Hand-over note after the visit to the terrain hall

The customer is a start-up that runs planetary-mission training in an indoor hall. Crews sit in a closed room and send a machine out to collect samples. They need a remote-controlled six-wheeled rover with an arm. Their first crew is already booked, so the first unit has to be in users' hands soon. After that they expect three a year.

What it must do:
- Drive on dry sand and gravel at room temperature, with stones up to 35 mm high and slopes up to 20 degrees. It must turn on the spot and reach at least 0.4 m/s.
- Run for two hours on a charge, with no cable to the rover.
- Pick samples off the ground up to 150 mm beyond its own front end, stow them on board, and take them out again. The samples exist already: painted wooden cubes of 28 mm (15 g) and hollow balls of 32 mm (4 g). It must carry at least five cubes and three balls at once.
- Handle 50 g with the arm at full stretch, for heavier samples later.
- Work over the hall's 2.4 GHz wireless network. The crew can't see the hall, so they drive and grip by the rover's own pictures.

Limits:
- Folded, it goes into their transport crate, 550 x 500 x 530 mm high inside.
- One person lifts it in and out: 15 kg at most.

Safety: anyone standing beside it must be able to stop wheels and arm with one slap of the hand, say 150 N. Letting go of the stop must start nothing, and the crew must keep its picture and link throughout.

Upkeep: their own technician will look after it in the hall, with hand tools and no soldering. Battery, fuses, motors and anything else that wears must be replaceable that way.

## Design

## What the hall asks of wheels and arm

I work at the 15 kg limit. On a 20 degree slope, with a rolling drag of 0.15, the rover needs 15 x 9.81 x (0.34 + 0.14) = 71 N. On six wheels of 72.5 mm radius that is 0.86 N m each. The arm must hold 50 g at full stretch, the roof must take a 150 N slap, and whatever people grab must lift 147 N.

## Six wheels without steering or springs

Tyres of 145 x 66 mm are sold for model trucks. At 158 mm between axles they stand 13 mm apart and make the rover 461 mm long over the tyres.

Steered wheels would need extra drives and room to swing. Running the two sides at different speeds needs neither, but the tyres scrub. At a friction of 0.7, the four end wheels resist with 0.7 x 24.5 N x 4 x 158 mm = 10.8 N m. Six wheels, 190 mm from the middle line, meet that with 0.69 N m each, or 0.96 with rolling drag. A 37 mm gearmotor rated at 1 N m and 60 rpm has only 4% over that, too little on a guessed friction to call it enough, and gives 0.45 m/s.

Rocker arms would keep every wheel on the ground, but they add pivots to seal against sand. The stones are a quarter of a wheel's height, so I fix the axles and accept that a wheel sometimes hangs.

Then two wheels may carry everything, 74 N each, 45 mm outside the wall. The motor's 6 mm shaft isn't made for that. Each wheel gets its own 8 mm stainless axle in two 608 bearings, 19 mm between centres. In a turn the tread adds 0.7 x 74 = 52 N sideways. The outer bearing then sees (74 x 44.5 + 52 x 72.5) / 19 = 372 N, and the axle there bends at (74 x 25.5 + 52 x 72.5) / 50 = 113 MPa. A coupling takes the torque from the motor, and a felt ring keeps sand out.

## A flat-sided hull packed between the motors

The motors lie across the hull. Between two axles they leave 158 - 37 = 121 mm, and the battery's tray is 103 mm wide, so the heaviest part sits low between the rear and middle axles. The floor is 43 mm up and its screw heads 41 mm, clear of the stones.

A folded tub would save screws, but the wheels' camber would then depend on its bends. I use flat aluminium sheet, 3 mm for side walls and lid and 2 mm for floor and end walls, on tapped 10 mm bars. Computer, radio and signal boards go into a housing on the rear of the lid, where the roof opens to them.

Wheels turn in the hand and acrylic cracks, so someone who lifts the rover by them may drop it. Two handles therefore stand on the lid in front of the housing, one on each side, with 31 mm for the fingers under the grip. Should one handle take all 147 N, each of its screws pulls 74 N. Between two rail screws 75 mm apart, a 30 mm strip of the lid then bends at 74 x 38 x 37 / 75 / 45 = 31 MPa, against a yield of about 190 MPa for the sheet.

## Samples in rings round the arm

A tray at the back would need a longer arm. Instead the arm's slew axis stands in the middle of a round deck, with nests at radii of 86 and 126 mm. Within a ring, each kind of sample needs one pose of shoulder, elbow and wrist, and a different slew angle. There are seven cube pockets and four ball seats. The pockets are 31 mm square with flared mouths, so a cube may come down 3.5 mm off.

The deck is notched at the front. With the shoulder 100 degrees forward, the arm's lower edge would otherwise pass 9 mm below the deck's top at its rim. The upper deck plate is acrylic. The lower one is aluminium on six pillars.

## Slew with a hollow middle

A servo straight under the arm would block the cables and carry the arm's tilting load. A thin four-point bearing, 50 x 66 x 8 mm, takes that load and leaves a 26 mm bore in the turntable. The servo hangs beside it and drives through two gears of 56 teeth. At 1:1 its 270 degrees become 135 each way, and the farthest nest lies at 122. On a 20 degree slope the stretched arm asks 1.36 x sin 20° = 0.47 N m of the 0.8 available.

## Shoulder, elbow and wrist

Links of 213 and 96 mm fold upright to 471 mm. I estimate 0.18 kg for the upper arm, 0.2 for the forearm and 0.12 for the hand. At full stretch the shoulder holds 9.81 x (0.18 x 0.107 + 0.2 x 0.261 + 0.12 x 0.374 + 0.05 x 0.442) = 1.36 N m. One standard servo is rated at 0.85, so two work together for 1.7. Two springs take about 2 x 15 N x 23 mm = 0.7 N m off them at full stoop. With its forearm hanging, the limp arm's own weight makes 9.81 x (0.18 x 0.107 + 0.32 x 0.213) = 0.86 N m there, so it doesn't spring up.

The elbow needs 0.4 N m and the wrist 0.14, each against 0.85. Both hinges have the servo on one side and a small ball bearing opposite.

## A hand that forgives a rough aim

Hinged jaws would push a cube out as they close. Parallel links keep the pads square and open them to 51 mm, which leaves over 11 mm on each side of a cube. The pads are soft foam: 224 mm² at an estimated 6 kPa gives 1.3 N. That costs the grip servo 2 x 1.3 N x 27 mm = 0.07 N m of its rated 0.11. At a friction of 0.5 the two pads hold 1.3 N, against 0.5 N for 50 g. A second micro servo rolls the hand. Its load is small because the sample hangs on the roll axis, and a 15 mm bore bearing takes the side loads.

## Making three a year

Nothing here needs a mould or a die. Sheet parts are laser-cut: 5052 for the hull, the lower deck plate and everything bent, 6061 for the arm's flat plates. Bars are 6061, sawn, drilled and tapped. Bearing seats are turned or reamed. Housing panels are laser-cut black acrylic, which needs no paint but is brittle. An aluminium bridge under the roof therefore takes the slap on the stop button. Of 150 N, its rear bar gets 150 x 50 / 111 = 68 N. Six screws in the acrylic rear panel would have to carry that alone, so two posts stand under the bar and lead it down to the lid. Rims are sintered nylon, because thin spokes and a hexagon socket come out in one piece. Jaw links and sectors are milled acetal, which runs dry. Motors, servos, bearings, converters, computer, cameras, handles and battery are bought.

## Power, stop and cables

A 12.8 V, 10 Ah battery holds 128 Wh, so two hours allow 64 W on average. The stop button drops a relay that feeds wheels and servos, while computer, radio and cameras stay on. After release, the controller waits for a command, reads where each servo stands, and begins there.

Seven leads run up through the turntable and twist below it. Five go on past the shoulder, held before and after shoulder and elbow with slack between, and every arm servo unplugs on the arm.

## Building and opening it

The hull is built with its axle units, motors, battery and power boards. The top is built aside with deck, arm, housing and handles, while both its faces are open. It is held over the hull, seven leads are plugged in, and it goes down between the walls on 20 screws. Wheels come last. For service the same 20 screws free the top.

## Check against the brief

- Crate: met, 475 x 444 x 471 mm in 550 x 500 x 530.
- Mass: 13.2 kg by estimate before its leads, to be weighed. The two handles carry 147 N and add nothing to the size in the crate. Lifting the rover in and out by them is to be tested.
- Speed: 0.45 m/s against the 0.4 asked, if the motor keeps its 60 rpm under load. Its speed curve must show that.
- Stones: met under the belly on firm ground, 41 mm. Wheels that sink into sand use up the 6 mm to spare, so that and driving over stones are to be tested.
- Slope: 0.86 of 1 N m with all six wheels gripping, but 1.3 N m with only four, which is over the motors' rating. How long they bear that must be worked out, or stronger ones fitted. To be tested on sand.
- Turning on the spot: 0.96 of 1 N m, to be tested. This is the tightest margin with all six wheels gripping. Each side's current is limited to 5 A, so the motors' 3 N m peak isn't there for all three wheels at once. With the middle wheels hanging, the other four need about 1.95 N m each. The torque that 5 A and the motors' fuses allow must be worked out before release, and motors or limits raised to suit.
- Two hours: to be tested against 64 W.
- 50 g at full stretch: every joint holds it without brakes, but their weight is still to be added. The foam's grip is to be tested.
- Reach: met, about 190 mm beyond the front with the hand upright, for the 150 asked.
- Samples: met, seven cubes and four balls where five and three are needed. Some balls can only be gripped with the hand rolled.
- Pictures and link: one camera looks forward and one at the jaws. Driving, gripping and stowing by their pictures, and radio range, are to be tested.
- Stop: met for wheel power, restart and picture. Missed for a raised arm, which sags instead of stopping. The slap, and standing on a slope, are to be tested. If the rover rolls there, its wheels need brakes too. Before release, slew, shoulder, elbow and wrist must get brakes that close when the power drops and open only once the servos hold. Their room and current, and the arm's torques with their weight, must still be worked out.
- Upkeep: met with hand tools. Tyres and most bearings are glued or pressed in, so they change with the piece that holds them.
- Three a year, the first soon: there is no tooling to wait for, but the rover's own circuit boards and their software must be proven first.

Weak spots: no servo has a brake, so the arm sags at a stop. The housing's panels butt without seals, so fine dust will get in. Foam strips would hold the panels off their bars, so the strips' squeezed thickness and the panels' new places must still be worked out. The model still has no arm brakes or housing seals.

design.py (build123d, millimetres) builds the pieces and their assembly, and ends with product, the parts list, where each made piece names the folder of its shop programs. Its other words: bodies: what moves as one, the first standing still; joins: how the copies of a body hold; joints: a tree, each at 0 in the pose drawn; loops: pins that close a linkage; couples: gears, screws, belts and cables; rolls: how it runs on the floor; springs: their two ends; cables: drawn only; order: each copy with the way it comes from, and how far; show: about six seconds of the product at work; along: threaded on before the wire is fixed; yearly: how many are made in a year; spec: the ratings, loads, sizes and flows of such a product; drives: what moves each axis; tools: tool points with their payload. Part 1 of 4:

FILE: design.py
"""Six-wheeled, skid-steered sample rover with a folding servo arm. +x is the front, -y the right side."""

import math
from collections import defaultdict, namedtuple

from build123d import *


# ---------------------------------------------------------------- sizes

UP, DOWN, FRONT, REAR, LEFT, RIGHT = (0, 0, 1), (0, 0, -1), (1, 0, 0), (-1, 0, 0), (0, 1, 0), (0, -1, 0)
BOTH = (-1, 1)
ON, UNDER = (Align.CENTER, Align.CENTER, Align.MIN), (Align.CENTER, Align.CENTER, Align.MAX)
M2, M3, M4, M6 = 2, 3, 4, 6
PITCH = {2: 0.4, 2.5: 0.45, 3: 0.5, 4: 0.7, 6: 1}
CLEAR = {2: 2.4, 3: 3.4, 4: 4.5, 6: 6.6}
THREAD_L, CLEAT_THREAD_L = 7.5, 6  # blind M3 threads
SINK_D = {2: 4.48, 3: 6.72}  # ISO 10642 heads
PRESS = 0.03  # a turned spigot's size over its reamed hole
WASHER_D, WASHER_T = 7, 0.5  # ISO 7089 M3
CLINCH_D, CLINCH_H = 4.2, 8  # self-clinching standoff
Round = namedtuple("Round", "start outside inside edge")  # a turned piece: steps of (diameter, z where it ends), and its chamfers
Groove = namedtuple("Groove", "d start width")

# Chassis
HALF_L, HALF_W, BELLY_Z, LID_Z = 205, 145, 43, 178
THICK, THIN = 3, 2  # side walls, lid, panels and arm plates; floor, end walls and brackets
IN_L, IN_W, FLOOR_Z, CEILING_Z = HALF_L - THIN, HALF_W - THICK, BELLY_Z + THIN, LID_Z - THICK
BAR, TOP_RAIL_H = 10, 15
RAIL_BEVEL = 1.5  # leads the top into the hull
SEAM = 0.25  # left at each end of a plate or bar that lies between two others
EDGE_BREAK = 0.3  # milled round both faces of the walls, floor, lid and deck tray; their solids keep square edges
RAIL_Y, RAIL_X, SPAN = IN_W - BAR / 2, IN_L - BAR / 2, IN_W - BAR
TOP_ROW_Z, LOW_ROW_Z, END_ROW_Z = CEILING_Z - TOP_RAIL_H / 2, FLOOR_Z + BAR / 2, CEILING_Z - BAR / 2
WALL_SCREW_PITCH = 74
WALL_SCREWS_X = [WALL_SCREW_PITCH * (k - 2.5) for k in range(6)]
RAIL_SCREWS_X = [75 * k for k in range(-2, 3)]
TONGUE_SCREW_Y, END_SCREW_Y, CROSS_SCREW_Y = 55, 115, 85
END_SCREWS_Y = [-END_SCREW_Y, -TONGUE_SCREW_Y, TONGUE_SCREW_Y, END_SCREW_Y]
PLATE_SCREWS = [(x, s * RAIL_Y) for x in RAIL_SCREWS_X for s in BOTH] + [(s * RAIL_X, t * CROSS_SCREW_Y) for s in BOTH for t in BOTH]
BLOCK_W, BLOCK_Z, BLOCK_H = 25, 100, 60  # corner blocks
BLOCK_SIDE_Z, BLOCK_END_Z = (143, 112), (150, 120)
MEMBER_X, MEMBER_W, MEMBER_L, MEMBER_SCREWS_Y = 10, 20, 260, (-110, 0, 110)  # cross member
LOOM_POST_Y = -40  # holds the arm's loom under the cross member
FEED_CLIP_AT = (-35, -110)  # its screw holds the servo converter's feed under the lid
HANDLE_X, HANDLE_Y, HANDLE_PITCH, HANDLE_H, HANDLE_LEG_D, HANDLE_GRIP_D, HANDLE_THREAD_L = -22, 125, 120, 44, 12, 10, 10  # clear of the top rails, nose and deck
HANDLE_SCREWS = [(HANDLE_X + s * HANDLE_PITCH / 2, t * HANDLE_Y) for s in BOTH for t in BOTH]
SWITCH_AT, CHARGE_AT, FUSE_AT = (-31, 92), (-91, 87), (28, 85)  # (y, z) in the rear wall
SWITCH_HOLE, CHARGE_HOLE, FUSE_HOLE = 23, 16.2, 15.2
EYE_AT, LENS_HOLE, EYE_CLIP_AT = (0, 120), 8.2, (18, 138)  # forward camera, and the clip that holds its plug
GROMMET_X, GROMMET_Y, GROMMET_HOLE, GROMMET_BORE = -22, 30, 25, 19  # cable ways through the lid

# Wheels; z of a drive's pieces runs outward from the side wall
TYRE_D, TYRE_W, LUG_H, LUG_ROWS = 145, 66, 3.5, 36
AXLE_Z, AXLE_PITCH = TYRE_D / 2, 158
AXLES_X = {"rear": -AXLE_PITCH, "middle": 0, "front": AXLE_PITCH}
ENCODER_AXLES = ("rear", "front")
RIM_D, RIM_LIP_D, RIM_WALL, RIM_IN, RIM_OUT = 97, 101, 2, 15, 75
SPOKE_PAIRS, SPOKE_SPREAD, SPOKE_T = 6, 22, 2.2
BOSS_D, BOSS_IN, BOSS_OUT, NUT_WELL_D, RIM_WEB = 23, 33, 54, 16, 4
HEX, HUB_IN, HUB_OUT, PIN_D, PIN_L, PIN_Z = 17, 30, 42, 2.5, 16, 36  # 17 mm wheel hexagon
AXLE_D, BEARING_D, BEARING_W, SLEEVE_L = 8, 22, 7, 12  # 608 bearings
INNER_BEARING_Z = -3
OUTER_BEARING_Z = INNER_BEARING_Z + BEARING_W + SLEEVE_L
STACK_END = OUTER_BEARING_Z + BEARING_W
SPIGOT_D, FLANGE_D, FLANGE_T, FELT_D, FELT_Z, COLLAR_D = 34, 55, 5, 26, 25.5, 11
FELT_BORE, HEX_PLAY = 9.5, 0.3  # the collar squeezes the felt by a tenth
BEARING_HOUSING = Round(-6, [(SPIGOT_D - 0.05, 0), (FLANGE_D, FLANGE_T), (30, FELT_Z + THICK)], [(19, INNER_BEARING_Z), (BEARING_D, FELT_Z), (FELT_D, FELT_Z + THICK)], 0.4)
BORE_GROOVE = Groove(23, STACK_END, 1.1)  # DIN 472 22 x 1
BEARING_SLEEVE = Round(0, [(BEARING_D - 0.1, SLEEVE_L)], [(19, SLEEVE_L)], 0.3)
AXLE_END, AXLE_TIP, AXLE_FLAT, FLAT_L = -15, 57, 7.4, 8
AXLE = Round(AXLE_END, [(AXLE_D - 0.03, -5), (AXLE_D, STACK_END), (COLLAR_D, HUB_IN), (AXLE_D - 0.03, HUB_OUT - 0.5), (M6, AXLE_TIP)], [], 0.5)
SHAFT_GROOVE = Groove(7.6, INNER_BEARING_Z - 0.9, 0.9)  # DIN 471 8 x 0.8
RELIEF = Groove(4.6, HUB_OUT - 0.5, 2)
HEX_HUB = Round(HUB_IN, [(20, HUB_OUT)], [(AXLE_D, HUB_OUT)], 0.5)
COUPLING_D, SET_SCREWS_Z = 16, (-10.5, -22.5)
COUPLING = Round(-28, [(COUPLING_D, -6.5)], [(6, AXLE_END - 0.5), (AXLE_D, -6.5)], 0.4)
MOTOR_Z, MOUNT_WEB, MOUNT_L, MOUNT_H, MOUNT_EAR_R, MOUNT_THREAD_L = -37, 3, 52, 26, 5, 10
MOUNT_SCREWS = [(s * 21.5, t * 8) for s in BOTH for t in BOTH]
MOTOR_D, MOTOR_OFF, MOTOR_RING, MOTOR_BOSS, MOTOR_L, MOTOR_FLAT = 37, 7, 31, 12, 55, 2.5  # 37 mm gearmotor face
MOTOR_SCREWS = [(MOTOR_RING / 2 * math.cos(math.radians(a)), MOTOR_OFF + MOTOR_RING / 2 * math.sin(math.radians(a))) for a in (90, 210, 330)]

# Housing, nose and hood
BACK_X, BROW_X, ROOF_Z = -230, -93, 298
EAVES_Z = ROOF_Z - THICK
BAR_Z, REAR_POST_X, FRONT_POST_X = EAVES_Z - BAR / 2, BACK_X + THICK + BAR / 2, BROW_X - THICK - BAR / 2
POSTS = [(x, s * RAIL_Y) for x in (REAR_POST_X, FRONT_POST_X) for s in BOTH] + [(REAR_POST_X, s * TONGUE_SCREW_Y) for s in BOTH]  # the last two carry the rear bar
POST_SIDE_Z, POST_END_Z = (195, 256), (202, 249)
SIDE_BAR_X, REAR_BAR_Y, FRONT_BAR_Y = (-208, -185), (51, 70, 121), 115
SIDE_BAR_GAP = 1  # between a side bar's end and the front bar, which the sawn roof bridge places
ROOF_REAR_Y, ROOF_FRONT_Y = 61, 66
TONGUE_W, TONGUE_Z = 136, 160
TONGUE_GAP, TONGUE_SEAT = -HALF_L - BACK_X - THICK, 5  # the spacers are pressed into the rear wall
TONGUE_SPACER = Round(0.2 - THIN, [(TONGUE_SEAT + PRESS, 0), (6.5, TONGUE_GAP)], [(CLEAR[M3], TONGUE_GAP)], 0.3)
CLEAT_L, CLEAT_HOLE = 16, 11  # corner cleats
NOSE_W, RIDGE_X, NOSE_X, SLOPE = 97, -66, 0, 45
NOSE_IN, CHIN_Z = NOSE_W - THICK, ROOF_Z - (NOSE_X - RIDGE_X)
CLEAT_Y, CLEAT_DEPTH = NOSE_IN - CLEAT_HOLE, THICK + BAR / 2
SLOPE_L, SLOPE_LAND, SLOPE_SCREWS = (NOSE_X - RIDGE_X) / math.cos(math.radians(SLOPE)), 0.5, (20, 67)
RIDGE_BAR_X, SILL_CLEAT_X, CHIN_SCREWS_Z = -82, -38, (189, 222)
RIDGE_SCREWS_Y = (-CLEAT_Y, 0, CLEAT_Y)
WINDOW_W, WINDOW_Z = 184, (190, 270)  # cable way between housing and nose
NOSE_HOLE_AT, NOSE_HOLE_D, NOSE_BORE = (-10, 193), 20, 15  # passes the slew servo's lead with its plug
STOP_AT, STOP_HOLE = (-156, 0), 16.2
BRIDGE_X, BRIDGE_W, BRIDGE_HOLE, BRIDGE_SCREW_Y = (REAR_POST_X + BAR / 2, FRONT_POST_X - BAR / 2), 30, 23, 9  # takes a blow on the stop button
AERIAL_X, AERIAL_Y, AERIAL_HOLE, AERIAL_LEAN, AERIAL_SWIVEL = -112, 117, 6.5, 15, 60
HOOD_END, HOOD_W, HOOD_H, HOOD_WALL, HOOD_FRONT_X = 105, 60, 30, 8, 89
HOOD_Y, HOOD_SCREWS_X, HOOD_TIE_Z = HOOD_W - HOOD_WALL / 2, (28, 99), (186, 201)
HOOD_TOP_SCREWS_X = (*HOOD_SCREWS_X, 76)

# Deck and samples
ARM_X, DECK_D, DECK_FOOT, DECK_GAP = 144, 304, 3, 10
TRAY_Z = LID_Z + DECK_FOOT
DECK_Z = TRAY_Z + THICK + DECK_GAP
NOTCH = ((64, 66), (106, 124))  # (x from the slew axis, y) of the notch's root and mouth
DECK_SCREWS = [(x, s * y) for x, y in ((40, 80), (188, 40), (186, 126)) for s in BOTH]
PILLAR_SEAT, PILLAR_L = 6, DECK_Z - LID_Z
DECK_PILLAR = Round(0, [(PILLAR_SEAT - 0.05, DECK_FOOT), (PILLAR_SEAT + PRESS, DECK_FOOT + THICK), (8, PILLAR_L)], [(M3, PILLAR_L)], 0.3)
CUBE, BALL_D, OUTER_RING, INNER_RING = 28, 32, 126, 86
POCKET, POCKET_R, SEAT_D, FLARE = 31, 1, 26, 2  # the flared mouth takes a cube that comes 3.5 aside; a ball centres itself in its seat
BALL_Z = DECK_Z + THICK - FLARE + math.sqrt(BALL_D**2 - SEAT_D**2) / 2
CUBES = [(OUTER_RING, -118), (INNER_RING, -105), (OUTER_RING, -89), (INNER_RING, -63), (OUTER_RING, -60)]  # radius, bearing
BALLS = [(OUTER_RING, 122), (INNER_RING, 111), (OUTER_RING, 106)]
SPARE_POCKETS, SPARE_SEATS = [(OUTER_RING, 60), (INNER_RING, 63)], [(OUTER_RING, 83)]  # 50 apart along a ring, for the fingers

# Servos; z from the underside of the ears, the output on the z axis, the long end toward -x
Servo = namedtuple("Servo", "length width ears pitch across hole up down near collar collar_h spline teeth spline_h screw")
STANDARD = Servo(40.4, 20, 54.5, 49.5, 10, 4.4, 10, 26.7, 10.1, 13, 1.6, 5.9, 25, 3.8, M3)  # standard case, 25-tooth spline
MICRO = Servo(22.8, 12.2, 32.3, 27.8, 0, 2.2, 6.8, 15.9, 6.1, 11.6, 4, 4.8, 21, 3, M2)  # micro case, 21-tooth spline
EAR_T, HORN_D, HORN_FACE, HORN_T, HORN_PCD, HORN_BORE = 2.5, 20, 16.5, 2.5, 14, 8
BOOT_W, BOOT_L, LEAD_Z = 5.5, 3, 4 - STANDARD.down  # the lead leaves the short end, near the bottom
BUSH_L = 4
HORN_BUSH = Round(0, [(HORN_BORE - 0.05, BUSH_L)], [(CLEAR[M3], BUSH_L)], 0.3)  # its countersunk screw centres it on the servo's output
MICRO_HUB_D, MICRO_FACE, MICRO_HORN_T, MICRO_DISC_D, MICRO_ARM_W, MICRO_ARM_HOLE = 7.2, 15, 1.5, 14, 5, 12
MICRO_DISC_HOLES = [(s * 5, 0) for s in BOTH]

# Slew
SLEW_BORE, SLEW_OD, SLEW_W, SLEW_Z = 50, 66, 8, 186  # four-point thin-section bearing
SLEW_TOP, SLEW_BODY_D, SLEW_PCD, SLEW_LIP, SLEW_SHOULDER = SLEW_Z + SLEW_W, 84, 75, 62.5, 53.5
NIP = 0.15  # each ring stands proud of its seat, so that the screws clamp it
SEAT_TOP, JOURNAL_Z = SLEW_TOP - NIP, SLEW_Z + NIP
SLEW_FELT_D, SLEW_FELT_BORE = 69, SLEW_SHOULDER - 0.5  # hugs the turntable's shoulder
SLEW_HOUSING = Round(CEILING_Z + 0.5, [(SLEW_OD - 0.1, LID_Z), (SLEW_BODY_D, SEAT_TOP)], [(SLEW_LIP, SLEW_Z), (SLEW_OD, SEAT_TOP)], 0.3)
TABLE_D, TABLE_Z, TABLE_PILOT, WHEEL_PCD, WHEEL_THREAD_L = 96, 203, 34, 42, 9
TURNTABLE = Round(SLEW_Z - 4, [(TABLE_PILOT - 0.04, JOURNAL_Z), (SLEW_BORE, SLEW_TOP), (SLEW_SHOULDER, 198.5), (TABLE_D, TABLE_Z)], [(26, TABLE_Z)], 0.4)
MODULE, SLEW_TEETH, GEAR_W, BACKLASH = 1.25, 56, 5, 0.1
GEAR_D, PINION_X = MODULE * (SLEW_TEETH + 2), ARM_X - MODULE * SLEW_TEETH
GEAR_Z = LID_Z + EAR_T - HORN_FACE - GEAR_W
SLEW_WHEEL = Round(GEAR_Z, [(GEAR_D, GEAR_Z + GEAR_W), (SLEW_SHOULDER, SLEW_Z)], [(TABLE_PILOT, SLEW_Z)], 0.3)
SLEW_PINION = Round(0, [(GEAR_D, GEAR_W)], [(HORN_BORE, GEAR_W)], 0.3)

# Arm; in a plate's sketch x is forward and y is up
SHOULDER_Z, UPPER_L, ELBOW_OFFSET, FOREARM_L, FOREARM_TILT, HAND_TILT = 228, 212, 22, 96, 5, 8
EARS_Y = 28  # the faces that the standard servos' ears lie on; leaves 2.6 between the two shoulder servos
CHEEK_Y = EARS_Y + HORN_FACE
LINK_W, ELBOW_R, KNEE_R, LOBE_R, LOBE_Y = 28, 12, 30, 10, 21
LOBE_HOLES, LOBE_SLOT, LOBE_SLOT_Y = [(s * 4, 24) for s in BOTH], (12, 3), 16
UPPER_SPACERS, FOREARM_SPACERS, CLIP_AT, CLIP_LEAN = (88, 162), (-42, -54), (5, 197), 15
CHEEK_CLIP_AT, TRUNK_CLIP_AT, FOREARM_CLIPS = (-18, 30), (2, 74), (-27, -65)  # grip the leads on both sides of the shoulder, below the elbow and above the wrist
TIES_Y, TIE_ANGLE = (-27, -2, 27), 160  # lash the elbow's leads behind the upper spacer, 55 from the elbow, whose lobes reach 31
SPACER_D, SPRING_Y, ANCHOR = 8, 17, (-10, 30)  # balance springs
UPPER_SPACER = Round(-CHEEK_Y, [(SPACER_D, CHEEK_Y)], [], 0.4)
SHORT_SPACER = Round(THICK - EARS_Y, [(SPACER_D, EARS_Y - THICK)], [], 0.4)
HOOK_GROOVES = [Groove(6, s * SPRING_Y - 1, 2) for s in BOTH]
SPRING_OD, SPRING_WIRE, SPRING_COILS, SPRING_FREE = 8.5, 0.8, 39, 48
BRACKET_X, BRACKET_R, BRACKET_TOP, LOOM_HOLE, LOOM_BORE, LOOM_SKIN_BORE = (-40, 20), 4, 15, 20, 15, 8
BRACKET_FRONT_SCREWS, BRACKET_REAR_SCREWS = ([(x, s * 13) for s in BOTH] for x in (15, -34.5))  # clear of the servos above them
BRACKET_SCREWS = BRACKET_FRONT_SCREWS + BRACKET_REAR_SCREWS
DOWELS, DOWEL_D, DOWEL_L, DOWEL_DEPTH = [(0, s * 17) for s in BOTH], 3, 8, 5.5
CAP_D, CAP_H = 24, 6
SHOULDER_CAP = Round(0, [(CAP_D, CAP_H)], [(HORN_BORE, BUSH_L - THICK + 0.5), (6, CAP_H)], 0.3)
Flanged = namedtuple("Flanged", "bore d width flange lip")
IDLER, ROLL_BEARING = Flanged(4, HORN_BORE, 3, 9.2, 0.6), Flanged(15, 21, 4, 22.5, 0.8)  # MF84ZZ and F6702ZZ
IDLER_SEAT, ROLL_SEAT = IDLER.d + 0.02, ROLL_BEARING.d - 0.01  # bonded with retaining compound; pressed, and captive by its flange and the hub's collar
ShoulderScrew = namedtuple("ShoulderScrew", "d length thread head_d head_h")
# An idler's flange lies outside its cheek, 0.5 under the pin's head: it is captive both ways, and the pin loads no bearing endwise
ELBOW_PIN, WRIST_PIN = (ShoulderScrew(IDLER.bore, cheek + 3, 7, 7, 3) for cheek in (THICK, THIN))
STUB_L, STUB_SEAT = 14.6, 5
IDLER_STUB = Round(0.5 - THICK, [(STUB_SEAT - 0.02, 0), (10, STUB_L)], [(M3, STUB_L)], 0.3)
LINE_PLUG, LINE_PLUG_Z, LINE_PLUG_PITCH = (7, 25, 8), 125, 8  # every arm servo unplugs at the arm
Clip = namedtuple("Clip", "bore reach")  # nylon P-clips, none wider than what it grips
CLIPS = {"Lead clip": Clip(3.3, 8), "Cable clip": Clip(4, 9), "Bundle clip": Clip(5.3, 10), "Trunk clip": Clip(6, 10), "Loom clip": Clip(8.4, 13)}
CLIP_W, SLEEVE_D, TIE_W, TIE_T, TIE_HEAD = 8, 3.6, 2.5, 1, (3.6, 5, 4.7)
BATTERY_LEAD_D, FEED_D, DATA_D, TRUNK_D, LEAD_D = 4.5, 4, 3.5, 3, 2.2  # one core of 4 mm2; two of 1.5; eight thin ones; four of 0.34; a servo's own lead
SHOULDER_PLUG_AT = (-8, 7)  # on top of each shoulder servo

# Hand; distances run down the tool from the wrist axis
WRIST_W, WRIST_DROP, CAMERA_X, WRIST_CLIP_S = 24, 40.5, 21, 22  # the roll servo swings clear under the wrist servo's lead
Standoff = namedtuple("Standoff", "d flats length stud depth")
LOOM_POST, ROLL_POST, SERVO_POST = Standoff(M3, 5.5, 20, 6, 6), Standoff(M3, 5.5, 10, 6, 6), Standoff(M2, 4, 5, 3, 3.5)  # male-female hexagon standoffs
ROLL_POST_Y, ROLL_PLATE_D, ROLL_PLATE_S = 28, 27, WRIST_DROP + THIN + ROLL_POST.length
HUB_S, HUB_T, HUB_GAP = ROLL_PLATE_S + THICK + ROLL_BEARING.lip, 1.8, 0.8  # the hub's collar stands off the bearing, so its screws put no end load on the servo
ROLL_HUB = Round(WRIST_DROP - EAR_T + MICRO_FACE - HUB_S, [(ROLL_BEARING.bore - 0.02, HUB_GAP), (ROLL_BEARING.bore + 2, HUB_T)], [(4.5, HUB_T)], 0.2)  # begins on the horn's face
FRAME_T, FRAME_S, FRAME_NECK, FRAME_LIP = THICK, HUB_S + HUB_T, 21, 8
SECTOR_TEETH, SECTOR_S, CRANK_L, OPEN_ANGLE, SHUT_ANGLE = 18, 77, 32, 70, 8
DRIVE_TEETH, IDLE_TEETH = (80, 6), (-70, 7)  # the first tooth's angle from the crank, and how many follow
SECTOR_Y = MODULE * SECTOR_TEETH / 2
LINK_IN, LINK_DOWN, EYE_R, PIVOT_D, PIVOT_L, LINK_T = 6.5, 16, 4, 4, 4, 3.8  # parallel linkage
FRAME_X = -THICK / 2 - PIVOT_L  # the face that the links lie on
PIVOT_SCREW = ShoulderScrew(PIVOT_D, PIVOT_L, THICK, 6.5, 2)
GRIP_EARS_X, LINK_X = FRAME_X - FRAME_T - SERVO_POST.length - EAR_T, FRAME_X + (PIVOT_L - LINK_T) / 2
DRIVE_T, HORN_BED_W = 3.4, 8  # the drive sector hangs on a bought horn, whose arm is let into its face
DRIVE_X = LINK_X + LINK_T - DRIVE_T
HORN_BED_Z = GRIP_EARS_X + MICRO_FACE - MICRO_HORN_T - DRIVE_X
PAD_T, TIP_S, TIP_L, TIP_W, TIP_T, TANG_W, TANG_L = 4, 6, 16, 14, 8, 5, 19
PAD_FACE = SECTOR_Y - LINK_IN + CRANK_L * math.sin(math.radians(SHUT_ANGLE)) - 0.05  # from a jaw's lower pivot
TIP_Y = PAD_T + TIP_T / 2 - PAD_FACE

# Battery and electronics
BATTERY, BATTERY_X, TRAY_LIP, STRAP_W, STRAP_FOOT, FOAM_T, FOAM_SQUEEZED = (98, 151, 95), -79, 20, 40, 20, 3, 2
STRAP_Y, TRAY_W, TRAY_L = BATTERY[1] / 2 + FOAM_SQUEEZED, BATTERY[0] + 1, BATTERY[1] - 9
STRAP_SCREWS, STUD_L = [(s * 12, t * (STRAP_Y + 15)) for s in BOTH for t in BOTH], 12
BOARD_T = 1.6
Board = namedtuple("Board", "length width plugs")  # plugs: reference: (kind, x, y, angle)
# An XH3, XH5 or XH9 has its last way empty: by its width, a lead that carries a supply fits no socket with other pins
BRANCHES = {"right": ("J4", 12), "left": ("J2", 26), "arm": ("J3", 40)}  # the power board's fused outlets, and their x
POWER = Board(100, 100, {"J1": ("XT60", -41, -8, -90), **{plug: ("XT30", x, 2, -90) for plug, x in BRANCHES.values()}, "J5": ("XH2", -19, 42, 0), "J6": ("XH2", 3, 42, 0),
                         "J7": ("XH3", -8, 42, 0), "J8": ("VH2", -32, 42, 0), "J9": ("XH8", 25, 42, 0)})
DRIVE = Board(90, 56, {"J1": ("XT30", -30, 18, -90), "J2": ("XH9", 0, 22, 0), **{f"J{3 + k}": ("VH2", 24 * (k - 1), -20, 0) for k in range(3)},
                       "J6": ("XH4", -40, 0, 90), "J7": ("XH4", 40, 0, 90)})
SERVOS = ("wrist", "elbow", "right shoulder", "left shoulder", "roll", "grip", "slew")  # on the servo board's J2 to J8
SERVO_BOARD = Board(100, 56, {"J1": ("XT30", 42, 0, 90), **{f"J{2 + k}": ("XH4", 10 * (k - 3), -2, 90) for k in range(len(SERVOS))}, "J9": ("XH8", -16, -22, 0), "J10": ("XH8", 16, -22, 0)})
CONTROL = Board(100, 56, {"J1": ("XH5", -29, -22, 0), "J2": ("XH8", -16, 22, 0), "J3": ("XH9", 22, -22, 0), "J4": ("XH9", 42, 0, 90), "J5": ("XH8", -42, 0, 90), "J6": ("XH8", 16, 22, 0)})
XH_WAYS, XH_PITCH = (2, 3, 4, 5, 8, 9), 2.5
PLUGS = {"XT60": (15.6, 8.1, 24), "XT30": (10.2, 5.2, 16), "VH2": (7.9, 8.5, 16), **{f"XH{n}": (XH_PITCH * n + 2.4, 5.8, 10) for n in XH_WAYS}}
POWER_PINS = {"XT60": (4.5, 7.2), "XT30": (2.7, 5), "VH2": (1.7, 3.96)}  # hole and pitch
POWER_AT, SERVO_BOARD_AT, CONTROL_AT = Pos(80, 0, BELLY_Z + CLINCH_H), Pos(-160, -38, CEILING_Z + CLINCH_H), Pos(-160, -100, CEILING_Z + CLINCH_H)
DRIVES_AT = {s: Pos(80, s * 90, BELLY_Z + CLINCH_H) * Rot(0, 0, 90 + 90 * s) for s in BOTH}
COMPUTER, COMPUTER_AT = (56, 85), Pos(-137, 88, CEILING_Z + CLINCH_H) * Rot(0, 0, 180)  # its sockets face the middle of the housing
COMPUTER_HOLES = [(s * 24.5, -10 + t * 29) for s in BOTH for t in BOTH]  # 58 x 49 pattern
USB_SHELL, USB_GRIP, USB_RELIEF = (12, 4.5, 9), (16, 8, 22), 9  # USB-A plug
USB_SOCKET = (18, 8, 26)  # on the forward camera's extension lead
USB_PORTS = {name: (x, COMPUTER[1] / 2 + 1, BOARD_T + z) for name, x, z in (("radio", 18, 12), ("front camera", 0, 12), ("hand camera", 0, 3.5), ("spare", 18, 3.5))}
Module = namedtuple("Module", "size at")  # a cased unit with an ear at each end
SERVO_SUPPLY = Module((44, 40, 20), Pos(70, -105, CEILING_Z) * Rot(180, 0, 0))  # hangs under the lid
LOGIC_SUPPLY = Module((44, 22, 16), Pos(-59, 64, LID_Z))
RADIO = Module((60, 22, 24), Pos(-184, 80, LID_Z) * Rot(0, 0, 90))
MODULE_EAR = 10


# ---------------------------------------------------------------- features that several pieces share

def facing(point, normal=UP, along=None):
    """A place at the point whose z is the normal."""
    return Location(Plane(tuple(point), x_dir=along or (LEFT if abs(tuple(normal)[0]) > 0.99 else None if abs(tuple(normal)[0]) > 0.01 else FRONT), z_dir=normal))


def polar(radius, angle):
    return radius * math.cos(math.radians(angle)), radius * math.sin(math.radians(angle))


def ring_of(pcd, count=4, start=45):
    return [polar(pcd / 2, start + 360 * k / count) for k in range(count)]


def at_height(points, z):
    return [(x, y, z) for x, y in points]


def through(d, points, normal=UP):
    with Locations(*[facing(p, normal) for p in points]):
        Hole(d / 2)


def countersunk(points, normal=UP, d=M3):
    with Locations(*[facing(p, normal) for p in points]):
        CounterSinkHole(CLEAR[d] / 2, SINK_D[d] / 2, counter_sink_angle=90)


def blind(d, depth, drill_d, drill_depth, points, normal=UP):
    """Holes that are drilled deeper than they are finished, with the drill's point."""
    with Locations(*[facing(p, normal) for p in points]):
        Cylinder(d / 2, depth, align=UNDER, mode=Mode.SUBTRACT)
        Cylinder(drill_d / 2, drill_depth, align=UNDER, mode=Mode.SUBTRACT)
        with Locations((0, 0, -drill_depth)):
            Cone(0, drill_d / 2, drill_d / 2 / math.tan(math.radians(59)), align=UNDER, mode=Mode.SUBTRACT)


def tapped(d, depth, points, normal=UP):
    blind(d, depth, d - PITCH[d], depth + 3 * PITCH[d], points, normal)


def box(x0, x1, y0, y1, z0, z1, mode=Mode.ADD):
    with Locations((x0, y0, z0)):
        Box(x1 - x0, y1 - y0, z1 - z0, align=Align.MIN, mode=mode)


def disc(d, z0, z1, mode=Mode.ADD):
    with Locations((0, 0, z0)):
        Cylinder(d / 2, z1 - z0, align=ON, mode=mode)


def rectangle(x0, x1, y0, y1, radius=0, mode=Mode.ADD):
    with Locations(((x0 + x1) / 2, (y0 + y1) / 2)):
        if radius:
            RectangleRounded(x1 - x0, y1 - y0, radius, mode=mode)
        else:
            Rectangle(x1 - x0, y1 - y0, mode=mode)


def circles(d, points, mode=Mode.SUBTRACT):
    with Locations(*points):
        Circle(d / 2, mode=mode)


def slot(a, b, width):
    SlotCenterPoint(((a[0] + b[0]) / 2, (a[1] + b[1]) / 2), b, width)


def corners(sketch, points):
    return [min(sketch.vertices(), key=lambda v: math.dist((v.X, v.Y), p)) for p in points]


def contour(shape, inside=False):
    """(diameter, z) along the outside or the bore of a turned piece, its proud corners chamfered."""
    steps, way, points, z = shape.inside if inside else shape.outside, -1 if inside else 1, [], shape.start
    for k, (d, end) in enumerate(steps):
        before, after = (min(shape.edge, 0.3 * way * (d - steps[n][0])) if 0 <= n < len(steps) else shape.edge for n in (k - 1, k + 1))
        points += [(d - 2 * way * before, z), (d, z + before)] if before > 0.05 else [(d, z)]
        points += [(d, end - after), (d - 2 * way * after, end)] if after > 0.05 else [(d, end)]
        z = end
    return points


def section(shape):
    """The half section of a turned piece, to be revolved about z."""
    bore = contour(shape, inside=True) or [(0, shape.start), (0, shape.outside[-1][1])]
    with BuildSketch(Plane.XZ) as half:
        Polygon(*[(d / 2, z) for d, z in contour(shape) + bore[::-1]], align=None)
    return half.sketch


def groove_section(groove, mouth_d):
    with BuildSketch(Plane.XZ) as half:
        rectangle(*sorted((groove.d / 2, mouth_d / 2)), groove.start, groove.start + groove.width)
    return half.sketch


def gear_outline(teeth, angles):
    """Involute teeth of 20 degrees at the given angles, on their root disc."""
    pitch_r = MODULE * teeth / 2
    base, root, tip = pitch_r * math.cos(math.radians(20)), pitch_r - 1.25 * MODULE, pitch_r + MODULE
    involute = lambda r: math.sqrt(max(r * r / base / base - 1, 0)) - math.acos(min(base / r, 1))
    half = lambda r: math.degrees((math.pi * MODULE / 2 - BACKLASH) / 2 / pitch_r + involute(pitch_r) - involute(r))
    flank = [max(base, root), pitch_r, tip]
    angles, edges = sorted(angles), []
    for a, following in zip(angles, angles[1:] + [min(angles) + 360]):
        for s in BOTH:
            edges.append(Edge.make_three_point_arc(*[polar(r, a + s * half(r)) for r in flank]))
            if base > root:
                edges.append(Edge.make_line(*[polar(r, a + s * half(base)) for r in (root, base)]))
        edges.append(Edge.make_three_point_arc(*[polar(tip, a + s * half(tip)) for s in (-1, 0, 1)]))
        edges.append(Edge.make_three_point_arc(*[polar(root, b) for b in (a + half(flank[0]), (a + following) / 2, following - half(flank[0]))]))
    with BuildSketch() as gear:
        add(Face(Wire(edges)))
    return gear.sketch


def spline_outline(servo, play=0.0):
    with BuildSketch() as star:
        Polygon(*[polar(servo.spline / 2 + play - 0.22 * (k % 2), 180 * k / servo.teeth) for k in range(2 * servo.teeth)], align=None)
    return star.sketch


def ear_holes(servo, place=Location()):
    """(x, y) of a servo's ear screws."""
    middle = servo.near - servo.length / 2
    holes = [(middle + s * servo.pitch / 2, y) for s in BOTH for y in sorted({-servo.across / 2, servo.across / 2})]
    return [tuple((place * Pos(*h)).position)[:2] for h in holes]


def servo_window(servo, place=Location()):
    """The cut-out for a servo's case, with a notch between the ear screws that passes the lead's boot."""
    with Locations(place):
        rectangle(servo.near - servo.length - 0.25, servo.near + 0.25, -servo.width / 2 - 0.25, servo.width / 2 + 0.25, 0.8, Mode.SUBTRACT)
        if servo.across:
            with Locations((servo.near, 0)):
                SlotOverall(2 * (BOOT_L + 1), BOOT_W + 0.5, mode=Mode.SUBTRACT)


def board_holes(board, place=Location()):
    return [tuple((place * Pos(s * (board.length / 2 - 5), t * (board.width / 2 - 5))).position)[:2] for s in BOTH for t in BOTH]


def module_holes(module):
    return [tuple((module.at * Pos(s * (module.size[0] + MODULE_EAR) / 2, 0)).position)[:2] for s in BOTH]


def bent_section(points, thickness, radius):
    """A strip of one thickness along the middle line through the points, its bends of that inside radius."""
    with BuildSketch() as strip:
        with BuildLine() as middle:
            FilletPolyline(*points, radius=radius + thickness / 2)
        trace(line_width=thickness)
    return strip.sketch


# ---------------------------------------------------------------- chassis

SIDE_SCREWS = [(x, z) for x in WALL_SCREWS_X for z in (TOP_ROW_Z, LOW_ROW_Z)] + [(s * WALL_SCREWS_X[-1], z) for s in BOTH for z in BLOCK_SIDE_Z]
END_SCREWS = [(y, z) for y in END_SCREWS_Y for z in (END_ROW_Z, LOW_ROW_Z)] + [(s * RAIL_Y, z) for s in BOTH for z in BLOCK_END_Z]
FLOOR_STANDOFFS = board_holes(POWER, POWER_AT) + [p for place in DRIVES_AT.values() for p in board_holes(DRIVE, place)]
COMPUTER_STANDOFFS = [tuple((COMPUTER_AT * Pos(*p)).position)[:2] for p in COMPUTER_HOLES]
STRAP_STUDS = [(BATTERY_X + x, y) for x, y in STRAP_SCREWS]
SLEW_SCREWS = [(ARM_X + x, y) for x, y in ring_of(SLEW_PCD)]
SLEW_SERVO_AT = Pos(PINION_X, 0) * Rot(0, 0, -90)
SILL_CLEATS = [(SILL_CLEAT_X, s * (NOSE_IN - BAR / 2)) for s in BOTH]
HOOD_SCREWS, HOOD_TOP_SCREWS = ([(x, s * HOOD_Y) for x in row for s in BOTH] for row in (HOOD_SCREWS_X, HOOD_TOP_SCREWS_X))
MEMBER_SCREWS = [(MEMBER_X, y) for y in MEMBER_SCREWS_Y]
BOARD_STANDOFFS = board_holes(CONTROL, CONTROL_AT) + board_holes(SERVO_BOARD, SERVO_BOARD_AT)
LID_STANDOFFS = BOARD_STANDOFFS + COMPUTER_STANDOFFS
LID_THREADS = ear_holes(STANDARD, SLEW_SERVO_AT) + [p for module in (RADIO, LOGIC_SUPPLY, SERVO_SUPPLY) for p in module_holes(module)]
TONGUE_SCREWS = [(s * TONGUE_SCREW_Y, END_ROW_Z) for s in BOTH]


def make_side_wall():
    with BuildPart() as wall:
        with BuildSketch():
            rectangle(-HALF_L, HALF_L, BELLY_Z, LID_Z, 1)
            with Locations(*[(x, AXLE_Z) for x in AXLES_X.values()]):
                Circle((SPIGOT_D + 0.2) / 2, mode=Mode.SUBTRACT)
                circles(CLEAR[M4], MOUNT_SCREWS)
        extrude(amount=THICK)
        countersunk(at_height(SIDE_SCREWS, THICK))
    return wall.part


def end_wall_outline(fittings):
    with BuildSketch() as outline:
        rectangle(SEAM - IN_W, IN_W - SEAM, BELLY_Z, CEILING_Z)
        circles(CLEAR[M3], END_SCREWS)
        for point, d in fittings:
            circles(d, [point])
    return outline.sketch


def make_rear_wall():
    with BuildPart() as wall:
        extrude(end_wall_outline([(SWITCH_AT, SWITCH_HOLE), (CHARGE_AT, CHARGE_HOLE), (FUSE_AT, FUSE_HOLE)]), THIN)
        through(TONGUE_SEAT, at_height(TONGUE_SCREWS, THIN))
    return wall.part


def make_front_wall():
    with BuildPart() as wall:
        extrude(end_wall_outline([(EYE_AT, LENS_HOLE), (EYE_CLIP_AT, CLEAR[M3])]), THIN)
    return wall.part


def make_floor():
    with BuildPart() as floor:
        with BuildSketch():
            Rectangle(2 * (IN_L - SEAM), 2 * (IN_W - SEAM))
            circles(CLEAR[M3], PLATE_SCREWS)
            circles(M3, STRAP_STUDS)
            circles(CLINCH_D, FLOOR_STANDOFFS)
        extrude(amount=THIN)
    return floor.part


def make_lid():
    with BuildPart() as lid:
        with BuildSketch():
            rectangle(BACK_X + THICK + SEAM, HALF_L, SEAM - IN_W, IN_W - SEAM)
            circles(SLEW_OD + 0.1, [(ARM_X, 0)])
            circles(GROMMET_HOLE, [(GROMMET_X, s * GROMMET_Y) for s in BOTH])
            circles(CLEAR[M4], HANDLE_SCREWS)
            circles(CLEAR[M3], SLEW_SCREWS + HOOD_SCREWS + DECK_SCREWS + [(MEMBER_X, LOOM_POST_Y)])
            circles(CLINCH_D, LID_STANDOFFS)
            servo_window(STANDARD, SLEW_SERVO_AT)
        extrude(amount=THICK)
        countersunk(at_height(PLATE_SCREWS + MEMBER_SCREWS + [FEED_CLIP_AT], THICK))
        countersunk(at_height(POSTS + SILL_CLEATS, 0), DOWN)
        through(M3, at_height(LID_THREADS, THICK))
    return lid.part


def make_top_rail():
    with BuildPart() as rail:
        Box(2 * (IN_L - SEAM), BAR, TOP_RAIL_H)
        chamfer(rail.edges().filter_by(Axis.X).group_by(Axis.Z)[0], RAIL_BEVEL)
        through(M3, [(x, BAR / 2, 0) for x in WALL_SCREWS_X], LEFT)
        through(M3, [(x, 0, TOP_RAIL_H / 2) for x in RAIL_SCREWS_X])
    return rail.part


def make_bottom_rail():
    with BuildPart() as rail:
        Box(2 * (IN_L - SEAM), BAR, BAR)
        through(M3, [(x, BAR / 2, 0) for x in WALL_SCREWS_X], LEFT)
        through(M3, [(x, 0, BAR / 2) for x in RAIL_SCREWS_X])
    return rail.part


def make_cross_rail():
    with BuildPart() as rail:
        Box(BAR, 2 * (SPAN - SEAM), BAR)
        chamfer(rail.edges().filter_by(Axis.Y).group_by(Axis.Z)[0], RAIL_BEVEL)
        through(M3, [(BAR / 2, y, 0) for y in END_SCREWS_Y], FRONT)
        through(M3, [(0, s * CROSS_SCREW_Y, BAR / 2) for s in BOTH])
    return rail.part


def make_corner_block():
    with BuildPart() as block:
        box(-BLOCK_W, 0, -BAR / 2, BAR / 2, 0, BLOCK_H)
        through(M3, [(WALL_SCREWS_X[-1] - IN_L, BAR / 2, z - BLOCK_Z) for z in BLOCK_SIDE_Z], LEFT)
        tapped(M3, THREAD_L, [(0, 0, z - BLOCK_Z) for z in BLOCK_END_Z], FRONT)
    return block.part


def make_cross_member():
    with BuildPart() as member:
        with BuildSketch():
            rectangle(0, MEMBER_W, 0, THICK)
            rectangle(0, THICK, 0, MEMBER_W)
        extrude(amount=MEMBER_L / 2, both=True)
        through(M3, [(MEMBER_W / 2, 0, y) for y in (*MEMBER_SCREWS_Y, LOOM_POST_Y)], RIGHT)
    return member.part


def tray_tongues():
    with BuildSketch() as tongues:
        RectangleRounded(STRAP_W, 2 * (STRAP_Y + THIN + STRAP_FOOT), 3)
        circles(CLEAR[M3], STRAP_SCREWS)
    return tongues.sketch


def make_battery_tray():
    half = (TRAY_W + THIN) / 2
    with BuildPart() as tray:
        extrude(Plane.XZ * bent_section([(-half, TRAY_LIP), (-half, THIN / 2), (half, THIN / 2), (half, TRAY_LIP)], THIN, THIN), TRAY_L / 2, both=True)
        extrude(tray_tongues(), THIN)
    return tray.part


def make_battery_strap():
    leg, toe, top = STRAP_Y + THIN / 2, STRAP_Y + THIN + STRAP_FOOT, BATTERY[2] + FOAM_SQUEEZED + THIN / 2
    with BuildPart() as strap:
        extrude(Plane.YZ * bent_section([(-toe, THIN / 2), (-leg, THIN / 2), (-leg, top), (leg, top), (leg, THIN / 2), (toe, THIN / 2)], THIN, THIN), STRAP_W / 2, both=True)
        through(CLEAR[M3], at_height(STRAP_SCREWS, THIN))
    return strap.part


def make_battery_pad():
    with BuildPart() as pad:
        with BuildSketch():
            RectangleRounded(STRAP_W - 4, 60, 3)
        extrude(amount=FOAM_T)
    return pad.part


# ---------------------------------------------------------------- wheel drive

def make_bearing_housing():
    with BuildPart() as housing:
        revolve(section(BEARING_HOUSING), Axis.Z)
        revolve(groove_section(BORE_GROOVE, BEARING_D - 1), Axis.Z, mode=Mode.SUBTRACT)
        through(CLEAR[M4], at_height(MOUNT_SCREWS, FLANGE_T))
    return housing.part


def make_bearing_sleeve():
    with BuildPart() as sleeve:
        revolve(section(BEARING_SLEEVE), Axis.Z)
    return sleeve.part


def make_felt_ring():
    with BuildPart() as ring:
        with BuildSketch():
            Circle(FELT_D / 2 - 0.05)
            Circle(FELT_BORE / 2, mode=Mode.SUBTRACT)
        extrude(amount=THICK)
    return ring.part


def make_axle():
    with BuildPart() as axle:
        revolve(section(AXLE), Axis.Z)
        for groove in (SHAFT_GROOVE, RELIEF):
            revolve(groove_section(groove, AXLE_D + 1), Axis.Z, mode=Mode.SUBTRACT)
        box(-AXLE_D, AXLE_D, AXLE_FLAT - AXLE_D / 2, AXLE_D, AXLE_END, AXLE_END + FLAT_L, Mode.SUBTRACT)
        through(PIN_D, [(0, AXLE_D / 2, PIN_Z)], LEFT)
    return axle.part


def make_coupling():
    with BuildPart() as coupling:
        revolve(section(COUPLING), Axis.Z)
        with Locations(*[facing((0, 0, z), LEFT) for z in SET_SCREWS_Z]):
            Cylinder(M4 / 2, COUPLING_D, align=ON, mode=Mode.SUBTRACT)
    return coupling.part


def make_hex_hub():
    with BuildPart() as hub:
        revolve(section(HEX_HUB), Axis.Z)
        with BuildSketch(Plane.XY.offset(HUB_IN)):
            RegularPolygon(HEX / 2, 6, major_radius=False)
        extrude(amount=HUB_OUT - HUB_IN, mode=Mode.INTERSECT)
        through(PIN_D + 0.05, [(0, HEX / 2, PIN_Z)], LEFT)
    return hub.part


def mount_outline(with_ear):
    with BuildSketch() as outline:
        RectangleRounded(MOUNT_L, MOUNT_H, 2)
        if with_ear:
            slot((0, 0), MOTOR_SCREWS[0], 2 * MOUNT_EAR_R)
            fillet(corners(outline, [(s * MOUNT_EAR_R, MOUNT_H / 2) for s in BOTH]), 7)
    return outline.sketch


def make_motor_mount():
    """Its two legs close round the bearing housing's spigot; z = 0 is the motor's face."""
    height = -MOTOR_Z - THICK
    with BuildPart() as mount:
        extrude(mount_outline(False), height)
        disc(SPIGOT_D, 0, height, Mode.SUBTRACT)
        extrude(mount_outline(True), MOUNT_WEB)
        through(MOTOR_BOSS + 0.05, [(0, 0, MOUNT_WEB)])
        through(CLEAR[M3], at_height(MOTOR_SCREWS, MOUNT_WEB))
        tapped(M4, MOUNT_THREAD_L, at_height(MOUNT_SCREWS, height))
    return mount.part


def make_rim():
    inner = RIM_D / 2 - RIM_WALL
    with BuildPart() as rim:
        with BuildSketch(Plane.XZ) as barrel:
            rectangle(inner, RIM_D / 2, RIM_IN, RIM_OUT)
            rectangle(inner, RIM_LIP_D / 2, RIM_OUT - RIM_WALL, RIM_OUT)
            chamfer(corners(barrel, [(inner, RIM_OUT), (RIM_D / 2, RIM_IN)]), 1)
        revolve(axis=Axis.Z)
        disc(BOSS_D, BOSS_IN, BOSS_OUT)
        disc(BOSS_D + 3, BOSS_IN, HUB_OUT + RIM_WEB)
        with BuildSketch(Plane.XZ) as blade:
            Polygon((BOSS_D / 2 - 1, BOSS_IN + 2), (inner + 1, BOSS_IN + 5), (inner + 1, BOSS_OUT + 2), (BOSS_D / 2 - 1, BOSS_OUT - 2), align=None)
        spoke = extrude(amount=SPOKE_T / 2, both=True, mode=Mode.PRIVATE)
        with Locations(*[Rot(0, 0, 360 * k / SPOKE_PAIRS + s * SPOKE_SPREAD / 2) for k in range(SPOKE_PAIRS) for s in BOTH]):
            add(spoke)
        with BuildSketch(Plane.XY.offset(BOSS_IN)):
            RegularPolygon((HEX + HEX_PLAY) / 2, 6, major_radius=False)
        extrude(amount=HUB_OUT - BOSS_IN, mode=Mode.SUBTRACT)
        with Locations((0, 0, BOSS_IN)):
            Cone(HEX / 2 + 2, HEX / 2, 2, align=ON, mode=Mode.SUBTRACT)  # lead-in
        disc(NUT_WELL_D, HUB_OUT + RIM_WEB, BOSS_OUT, Mode.SUBTRACT)
        through(CLEAR[M6], [(0, 0, BOSS_OUT)])
    return rim.part


# ---------------------------------------------------------------- housing, nose and hood

def on_slope(distance, depth):
    """(x, z) at a distance down the nose's slope, and a depth under its face."""
    along, under = polar(distance, -SLOPE), polar(depth, -SLOPE - 90)
    return RIDGE_X + along[0] + under[0], ROOF_Z + along[1] + under[1]


PANEL_SIDE_SCREWS = [(x, z) for x in (REAR_POST_X, FRONT_POST_X) for z in POST_SIDE_Z]
PANEL_BAR_SCREWS = [(x, BAR_Z) for x in SIDE_BAR_X]
PANEL_POST_SCREWS = [(s * RAIL_Y, z) for s in BOTH for z in POST_END_Z]
PANEL_REAR_SCREWS = PANEL_POST_SCREWS + [(s * y, BAR_Z) for s in BOTH for y in REAR_BAR_Y] + [(s * TONGUE_SCREW_Y, z) for s in BOTH for z in POST_END_Z]
PANEL_FRONT_SCREWS = PANEL_POST_SCREWS + [(s * FRONT_BAR_Y, BAR_Z) for s in BOTH]
ROOF_SCREWS = [(x, s * y) for s in BOTH for x, y in ((REAR_POST_X, RAIL_Y), (REAR_POST_X, ROOF_REAR_Y), (FRONT_POST_X, ROOF_FRONT_Y))] + [(RIDGE_BAR_X, y) for y in RIDGE_SCREWS_Y]
NOSE_CLEATS = [*[(on_slope(d, CLEAT_DEPTH), (1, 0, 1)) for d in SLOPE_SCREWS], *[((NOSE_X - CLEAT_DEPTH, z), FRONT) for z in CHIN_SCREWS_Z]]
NOSE_SILL_SCREW, NOSE_RIDGE_SCREW = (SILL_CLEAT_X, LID_Z + CLEAT_HOLE), (RIDGE_BAR_X, BAR_Z)


def make_post():
    with BuildPart() as post:
        Box(BAR, BAR, EAVES_Z - BAR - LID_Z, align=ON)
        through(M3, [(0, BAR / 2, z - LID_Z) for z in POST_SIDE_Z], LEFT)
        through(M3, [(BAR / 2, 0, z - LID_Z) for z in POST_END_Z], FRONT)
        tapped(M3, THREAD_L, [(0, 0, 0)], DOWN)
    return post.part

def make_side_bar():
    with BuildPart() as bar:
        box(-BAR / 2, FRONT_POST_X - REAR_POST_X - BAR / 2 - SIDE_BAR_GAP, -BAR / 2, BAR / 2, -BAR / 2, BAR / 2)
        through(M3, [(x - REAR_POST_X, BAR / 2, 0) for x in SIDE_BAR_X], LEFT)
        through(M3, [(0, 0, BAR / 2)])
    return bar.part


def make_rear_bar():
    with BuildPart() as bar:
        Box(BAR, 2 * (SPAN - SEAM), BAR)
        through(M3, [(BAR / 2, s * y, 0) for s in BOTH for y in REAR_BAR_Y], FRONT)
        through(M3, [(0, s * ROOF_REAR_Y, BAR / 2) for s in BOTH])
        countersunk([(-BAR / 2, s * BRIDGE_SCREW_Y, 0) for s in BOTH], REAR)
    return bar.part


def make_front_bar():
    with BuildPart() as bar:
        Box(BAR, 2 * IN_W, BAR)
        through(M3, [(BAR / 2, s * FRONT_BAR_Y, 0) for s in BOTH], FRONT)
        through(M3, [(0, s * ROOF_FRONT_Y, BAR / 2) for s in BOTH])
        countersunk([(BAR / 2, s * BRIDGE_SCREW_Y, 0) for s in BOTH], FRONT)
        for s in BOTH:
            tapped(M3, THREAD_L, [(0, s * IN_W, 0)], (0, s, 0))
    return bar.part


def make_ridge_bar():
    with BuildPart() as bar:
        Box(BAR, 2 * NOSE_IN, BAR)
        through(M3, [(0, y, BAR / 2) for y in RIDGE_SCREWS_Y])
        for s in BOTH:
            tapped(M3, CLEAT_THREAD_L, [(0, s * NOSE_IN, 0)], (0, s, 0))
    return bar.part


def make_roof_bridge():
    """About the stop button, whose nut lies in its hole."""
    with BuildPart() as bridge:
        box(*[x - STOP_AT[0] for x in BRIDGE_X], -BRIDGE_W / 2, BRIDGE_W / 2, -BAR / 2, BAR / 2)
        through(BRIDGE_HOLE, [(0, 0, BAR / 2)])
        for x, way in zip(BRIDGE_X, (REAR, FRONT)):
            tapped(M3, THREAD_L, [(x - STOP_AT[0], s * BRIDGE_SCREW_Y, 0) for s in BOTH], way)
    return bridge.part


def make_cleat():
    with BuildPart() as cleat:
        Box(BAR, BAR, CLEAT_L, align=ON)
        through(M3, [(BAR / 2, 0, CLEAT_HOLE)], FRONT)
        tapped(M3, CLEAT_THREAD_L, [(0, 0, 0)], DOWN)
    return cleat.part


def make_side_panel():
    with BuildPart() as panel:
        with BuildSketch():
            rectangle(BACK_X, BROW_X, LID_Z, EAVES_Z)
            circles(CLEAR[M3], PANEL_SIDE_SCREWS + PANEL_BAR_SCREWS + [(FRONT_POST_X, BAR_Z)])
        extrude(amount=THICK)
    return panel.part


def make_rear_panel():
    with BuildPart() as panel:
        with BuildSketch() as outline:
            rectangle(SEAM - IN_W, IN_W - SEAM, LID_Z, EAVES_Z)
            rectangle(-TONGUE_W / 2, TONGUE_W / 2, TONGUE_Z, LID_Z)
            fillet(corners(outline, [(s * TONGUE_W / 2, z) for s in BOTH for z in (TONGUE_Z, LID_Z)]), 6)
            circles(CLEAR[M3], PANEL_REAR_SCREWS + TONGUE_SCREWS)
        extrude(amount=THICK)
    return panel.part


def make_front_panel():
    with BuildPart() as panel:
        with BuildSketch():
            rectangle(SEAM - IN_W, IN_W - SEAM, LID_Z, EAVES_Z)
            rectangle(-WINDOW_W / 2, WINDOW_W / 2, *WINDOW_Z, 10, Mode.SUBTRACT)
            circles(CLEAR[M3], PANEL_FRONT_SCREWS)
        extrude(amount=THICK)
    return panel.part


def make_roof():
    with BuildPart() as roof:
        with BuildSketch():
            rectangle(BACK_X, BROW_X, -HALF_W, HALF_W)
            rectangle(BROW_X, RIDGE_X, SEAM - NOSE_IN, NOSE_IN - SEAM)
            circles(CLEAR[M3], ROOF_SCREWS)
            circles(STOP_HOLE, [STOP_AT])
            circles(AERIAL_HOLE, [(AERIAL_X, s * AERIAL_Y) for s in BOTH])
        extrude(amount=THICK)
    return roof.part


def make_nose_side():
    with BuildPart() as panel:
        with BuildSketch():
            Polygon((BROW_X, LID_Z), (NOSE_X, LID_Z), (NOSE_X, CHIN_Z), (RIDGE_X, ROOF_Z), (BROW_X, ROOF_Z), align=None)
            circles(CLEAR[M3], [point for point, _ in NOSE_CLEATS] + [NOSE_SILL_SCREW, NOSE_RIDGE_SCREW])
        extrude(amount=THICK)
    return panel.part


def make_nose_slope():
    """z = 0 is the outer face; both ends are bevelled behind it."""
    with BuildPart() as panel:
        with BuildSketch():
            rectangle(SLOPE_LAND, SLOPE_L - SLOPE_LAND, SEAM - NOSE_IN, NOSE_IN - SEAM)
            circles(CLEAR[M3], [(d, s * CLEAT_Y) for d in SLOPE_SCREWS for s in BOTH])
        extrude(amount=THICK)
        chamfer(panel.edges().group_by(Axis.Z)[-1].filter_by(Axis.Y), THICK - SLOPE_LAND)
    return panel.part


def make_nose_front():
    with BuildPart() as panel:
        with BuildSketch():
            rectangle(SEAM - NOSE_IN, NOSE_IN - SEAM, LID_Z, CHIN_Z)
            circles(CLEAR[M3], [(s * CLEAT_Y, z) for s in BOTH for z in CHIN_SCREWS_Z])
            circles(NOSE_HOLE_D, [NOSE_HOLE_AT])
        extrude(amount=THICK)
    return panel.part


def make_tongue_spacer():
    with BuildPart() as spacer:
        revolve(section(TONGUE_SPACER), Axis.Z)
    return spacer.part


def make_hood_side():
    with BuildPart() as side:
        box(NOSE_X, HOOD_END, -HOOD_WALL / 2, HOOD_WALL / 2, 0, HOOD_H)
        tapped(M3, THREAD_L, [(x, 0, HOOD_H) for x in HOOD_TOP_SCREWS_X])
        tapped(M3, THREAD_L, [(x, 0, 0) for x in HOOD_SCREWS_X], DOWN)
        through(CLEAR[M3], [(HOOD_FRONT_X, HOOD_WALL / 2, z - LID_Z) for z in HOOD_TIE_Z], LEFT)
    return side.part


def make_hood_front():
    half = HOOD_W - HOOD_WALL
    with BuildPart() as front:
        Box(HOOD_WALL, 2 * half, HOOD_H, align=ON)
        for s in BOTH:
            tapped(M3, THREAD_L, [(0, s * half, z - LID_Z) for z in HOOD_TIE_Z], (0, s, 0))
    return front.part


def make_hood_top():
    with BuildPart() as top:
        with BuildSketch():
            rectangle(NOSE_X, HOOD_END, -HOOD_W, HOOD_W, 2)
            circles(TABLE_D + 6, [(ARM_X, 0)])
            circles(CLEAR[M3], HOOD_TOP_SCREWS)
        extrude(amount=THICK)
    return top.part


# ---------------------------------------------------------------- deck; the origin is on the slew axis

PILLARS = [(x - ARM_X, y) for x, y in DECK_SCREWS]


def deck_outline():
    (root_x, root_y), (mouth_x, mouth_y) = NOTCH
    with BuildSketch() as outline:
        Circle(DECK_D / 2)
        Polygon((root_x, -root_y), (mouth_x, -mouth_y), (DECK_D, -mouth_y), (DECK_D, mouth_y), (mouth_x, mouth_y), (root_x, root_y), align=None, mode=Mode.SUBTRACT)
        rectangle(-DECK_D, HOOD_END + 1 - ARM_X, -HOOD_W - 3, HOOD_W + 3, mode=Mode.SUBTRACT)
        rectangle(-DECK_D, 0, -SLEW_BODY_D / 2 - 1, SLEW_BODY_D / 2 + 1, mode=Mode.SUBTRACT)
        Circle(SLEW_BODY_D / 2 + 1, mode=Mode.SUBTRACT)
        fillet(outline.vertices().filter_by(lambda v: abs(v.X) > 1), 2)
        circles(CLEAR[M3], PILLARS)
    return outline.sketch


def nest(radius, bearing):
    return Pos(*polar(radius, bearing)) * Rot(0, 0, bearing)


def nest_outlines():
    with BuildSketch() as nests:
        with Locations(*[nest(*place) for place in CUBES + SPARE_POCKETS]):
            RectangleRounded(POCKET, POCKET, POCKET_R)
        circles(SEAT_D, [polar(*place) for place in BALLS + SPARE_SEATS], Mode.ADD)
    return nests.sketch


def make_deck_tray():
    with BuildPart() as tray:
        extrude(deck_outline(), THICK)
        through(PILLAR_SEAT, at_height(PILLARS, THICK))
    return tray.part


def make_deck_pillar():
    with BuildPart() as pillar:
        revolve(section(DECK_PILLAR), Axis.Z)
    return pillar.part


def make_deck_plate():
    with BuildPart() as plate:
        extrude(deck_outline(), THICK)
        extrude(nest_outlines(), THICK, mode=Mode.SUBTRACT)
        chamfer(plate.edges(Select.LAST).group_by(Axis.Z)[-1], FLARE)
    return plate.part


# ---------------------------------------------------------------- slew

def make_slew_housing():
    with BuildPart() as housing:
        revolve(section(SLEW_HOUSING), Axis.Z)
        through(M3, at_height(ring_of(SLEW_PCD), SEAT_TOP))
    return housing.part


def make_clamp_ring():
    with BuildPart() as ring:
        with BuildSketch():
            Circle(SLEW_BODY_D / 2)
            Circle(SLEW_LIP / 2, mode=Mode.SUBTRACT)
            circles(CLEAR[M3], ring_of(SLEW_PCD))
        extrude(amount=THIN)
    return ring.part


def make_slew_felt():
    with BuildPart() as ring:
        with BuildSketch():
            Circle(SLEW_FELT_D / 2)
            Circle(SLEW_FELT_BORE / 2, mode=Mode.SUBTRACT)
        extrude(amount=THIN)
    return ring.part


def make_turntable():
    with BuildPart() as table:
        revolve(section(TURNTABLE), Axis.Z)
        tapped(M3, THREAD_L, at_height(BRACKET_FRONT_SCREWS, TABLE_Z))
        through(M3, at_height(BRACKET_REAR_SCREWS, TABLE_Z))
        blind(DOWEL_D, DOWEL_DEPTH, DOWEL_D - 0.2, DOWEL_DEPTH + 0.5, at_height(DOWELS, TABLE_Z))
        tapped(M3, WHEEL_THREAD_L, at_height(ring_of(WHEEL_PCD, start=0), JOURNAL_Z), DOWN)
    return table.part


def tooth_gaps():
    with BuildSketch() as gaps:
        Circle(GEAR_D / 2 + 1)
        add(gear_outline(SLEW_TEETH, [360 * k / SLEW_TEETH for k in range(SLEW_TEETH)]), mode=Mode.SUBTRACT)
    return gaps.sketch


def make_slew_wheel():
    with BuildPart() as wheel:
        revolve(section(SLEW_WHEEL), Axis.Z)
        extrude(Plane.XY.offset(GEAR_Z) * tooth_gaps(), GEAR_W, mode=Mode.SUBTRACT)
        through(CLEAR[M3], at_height(ring_of(WHEEL_PCD, start=0), SLEW_Z))
    return wheel.part
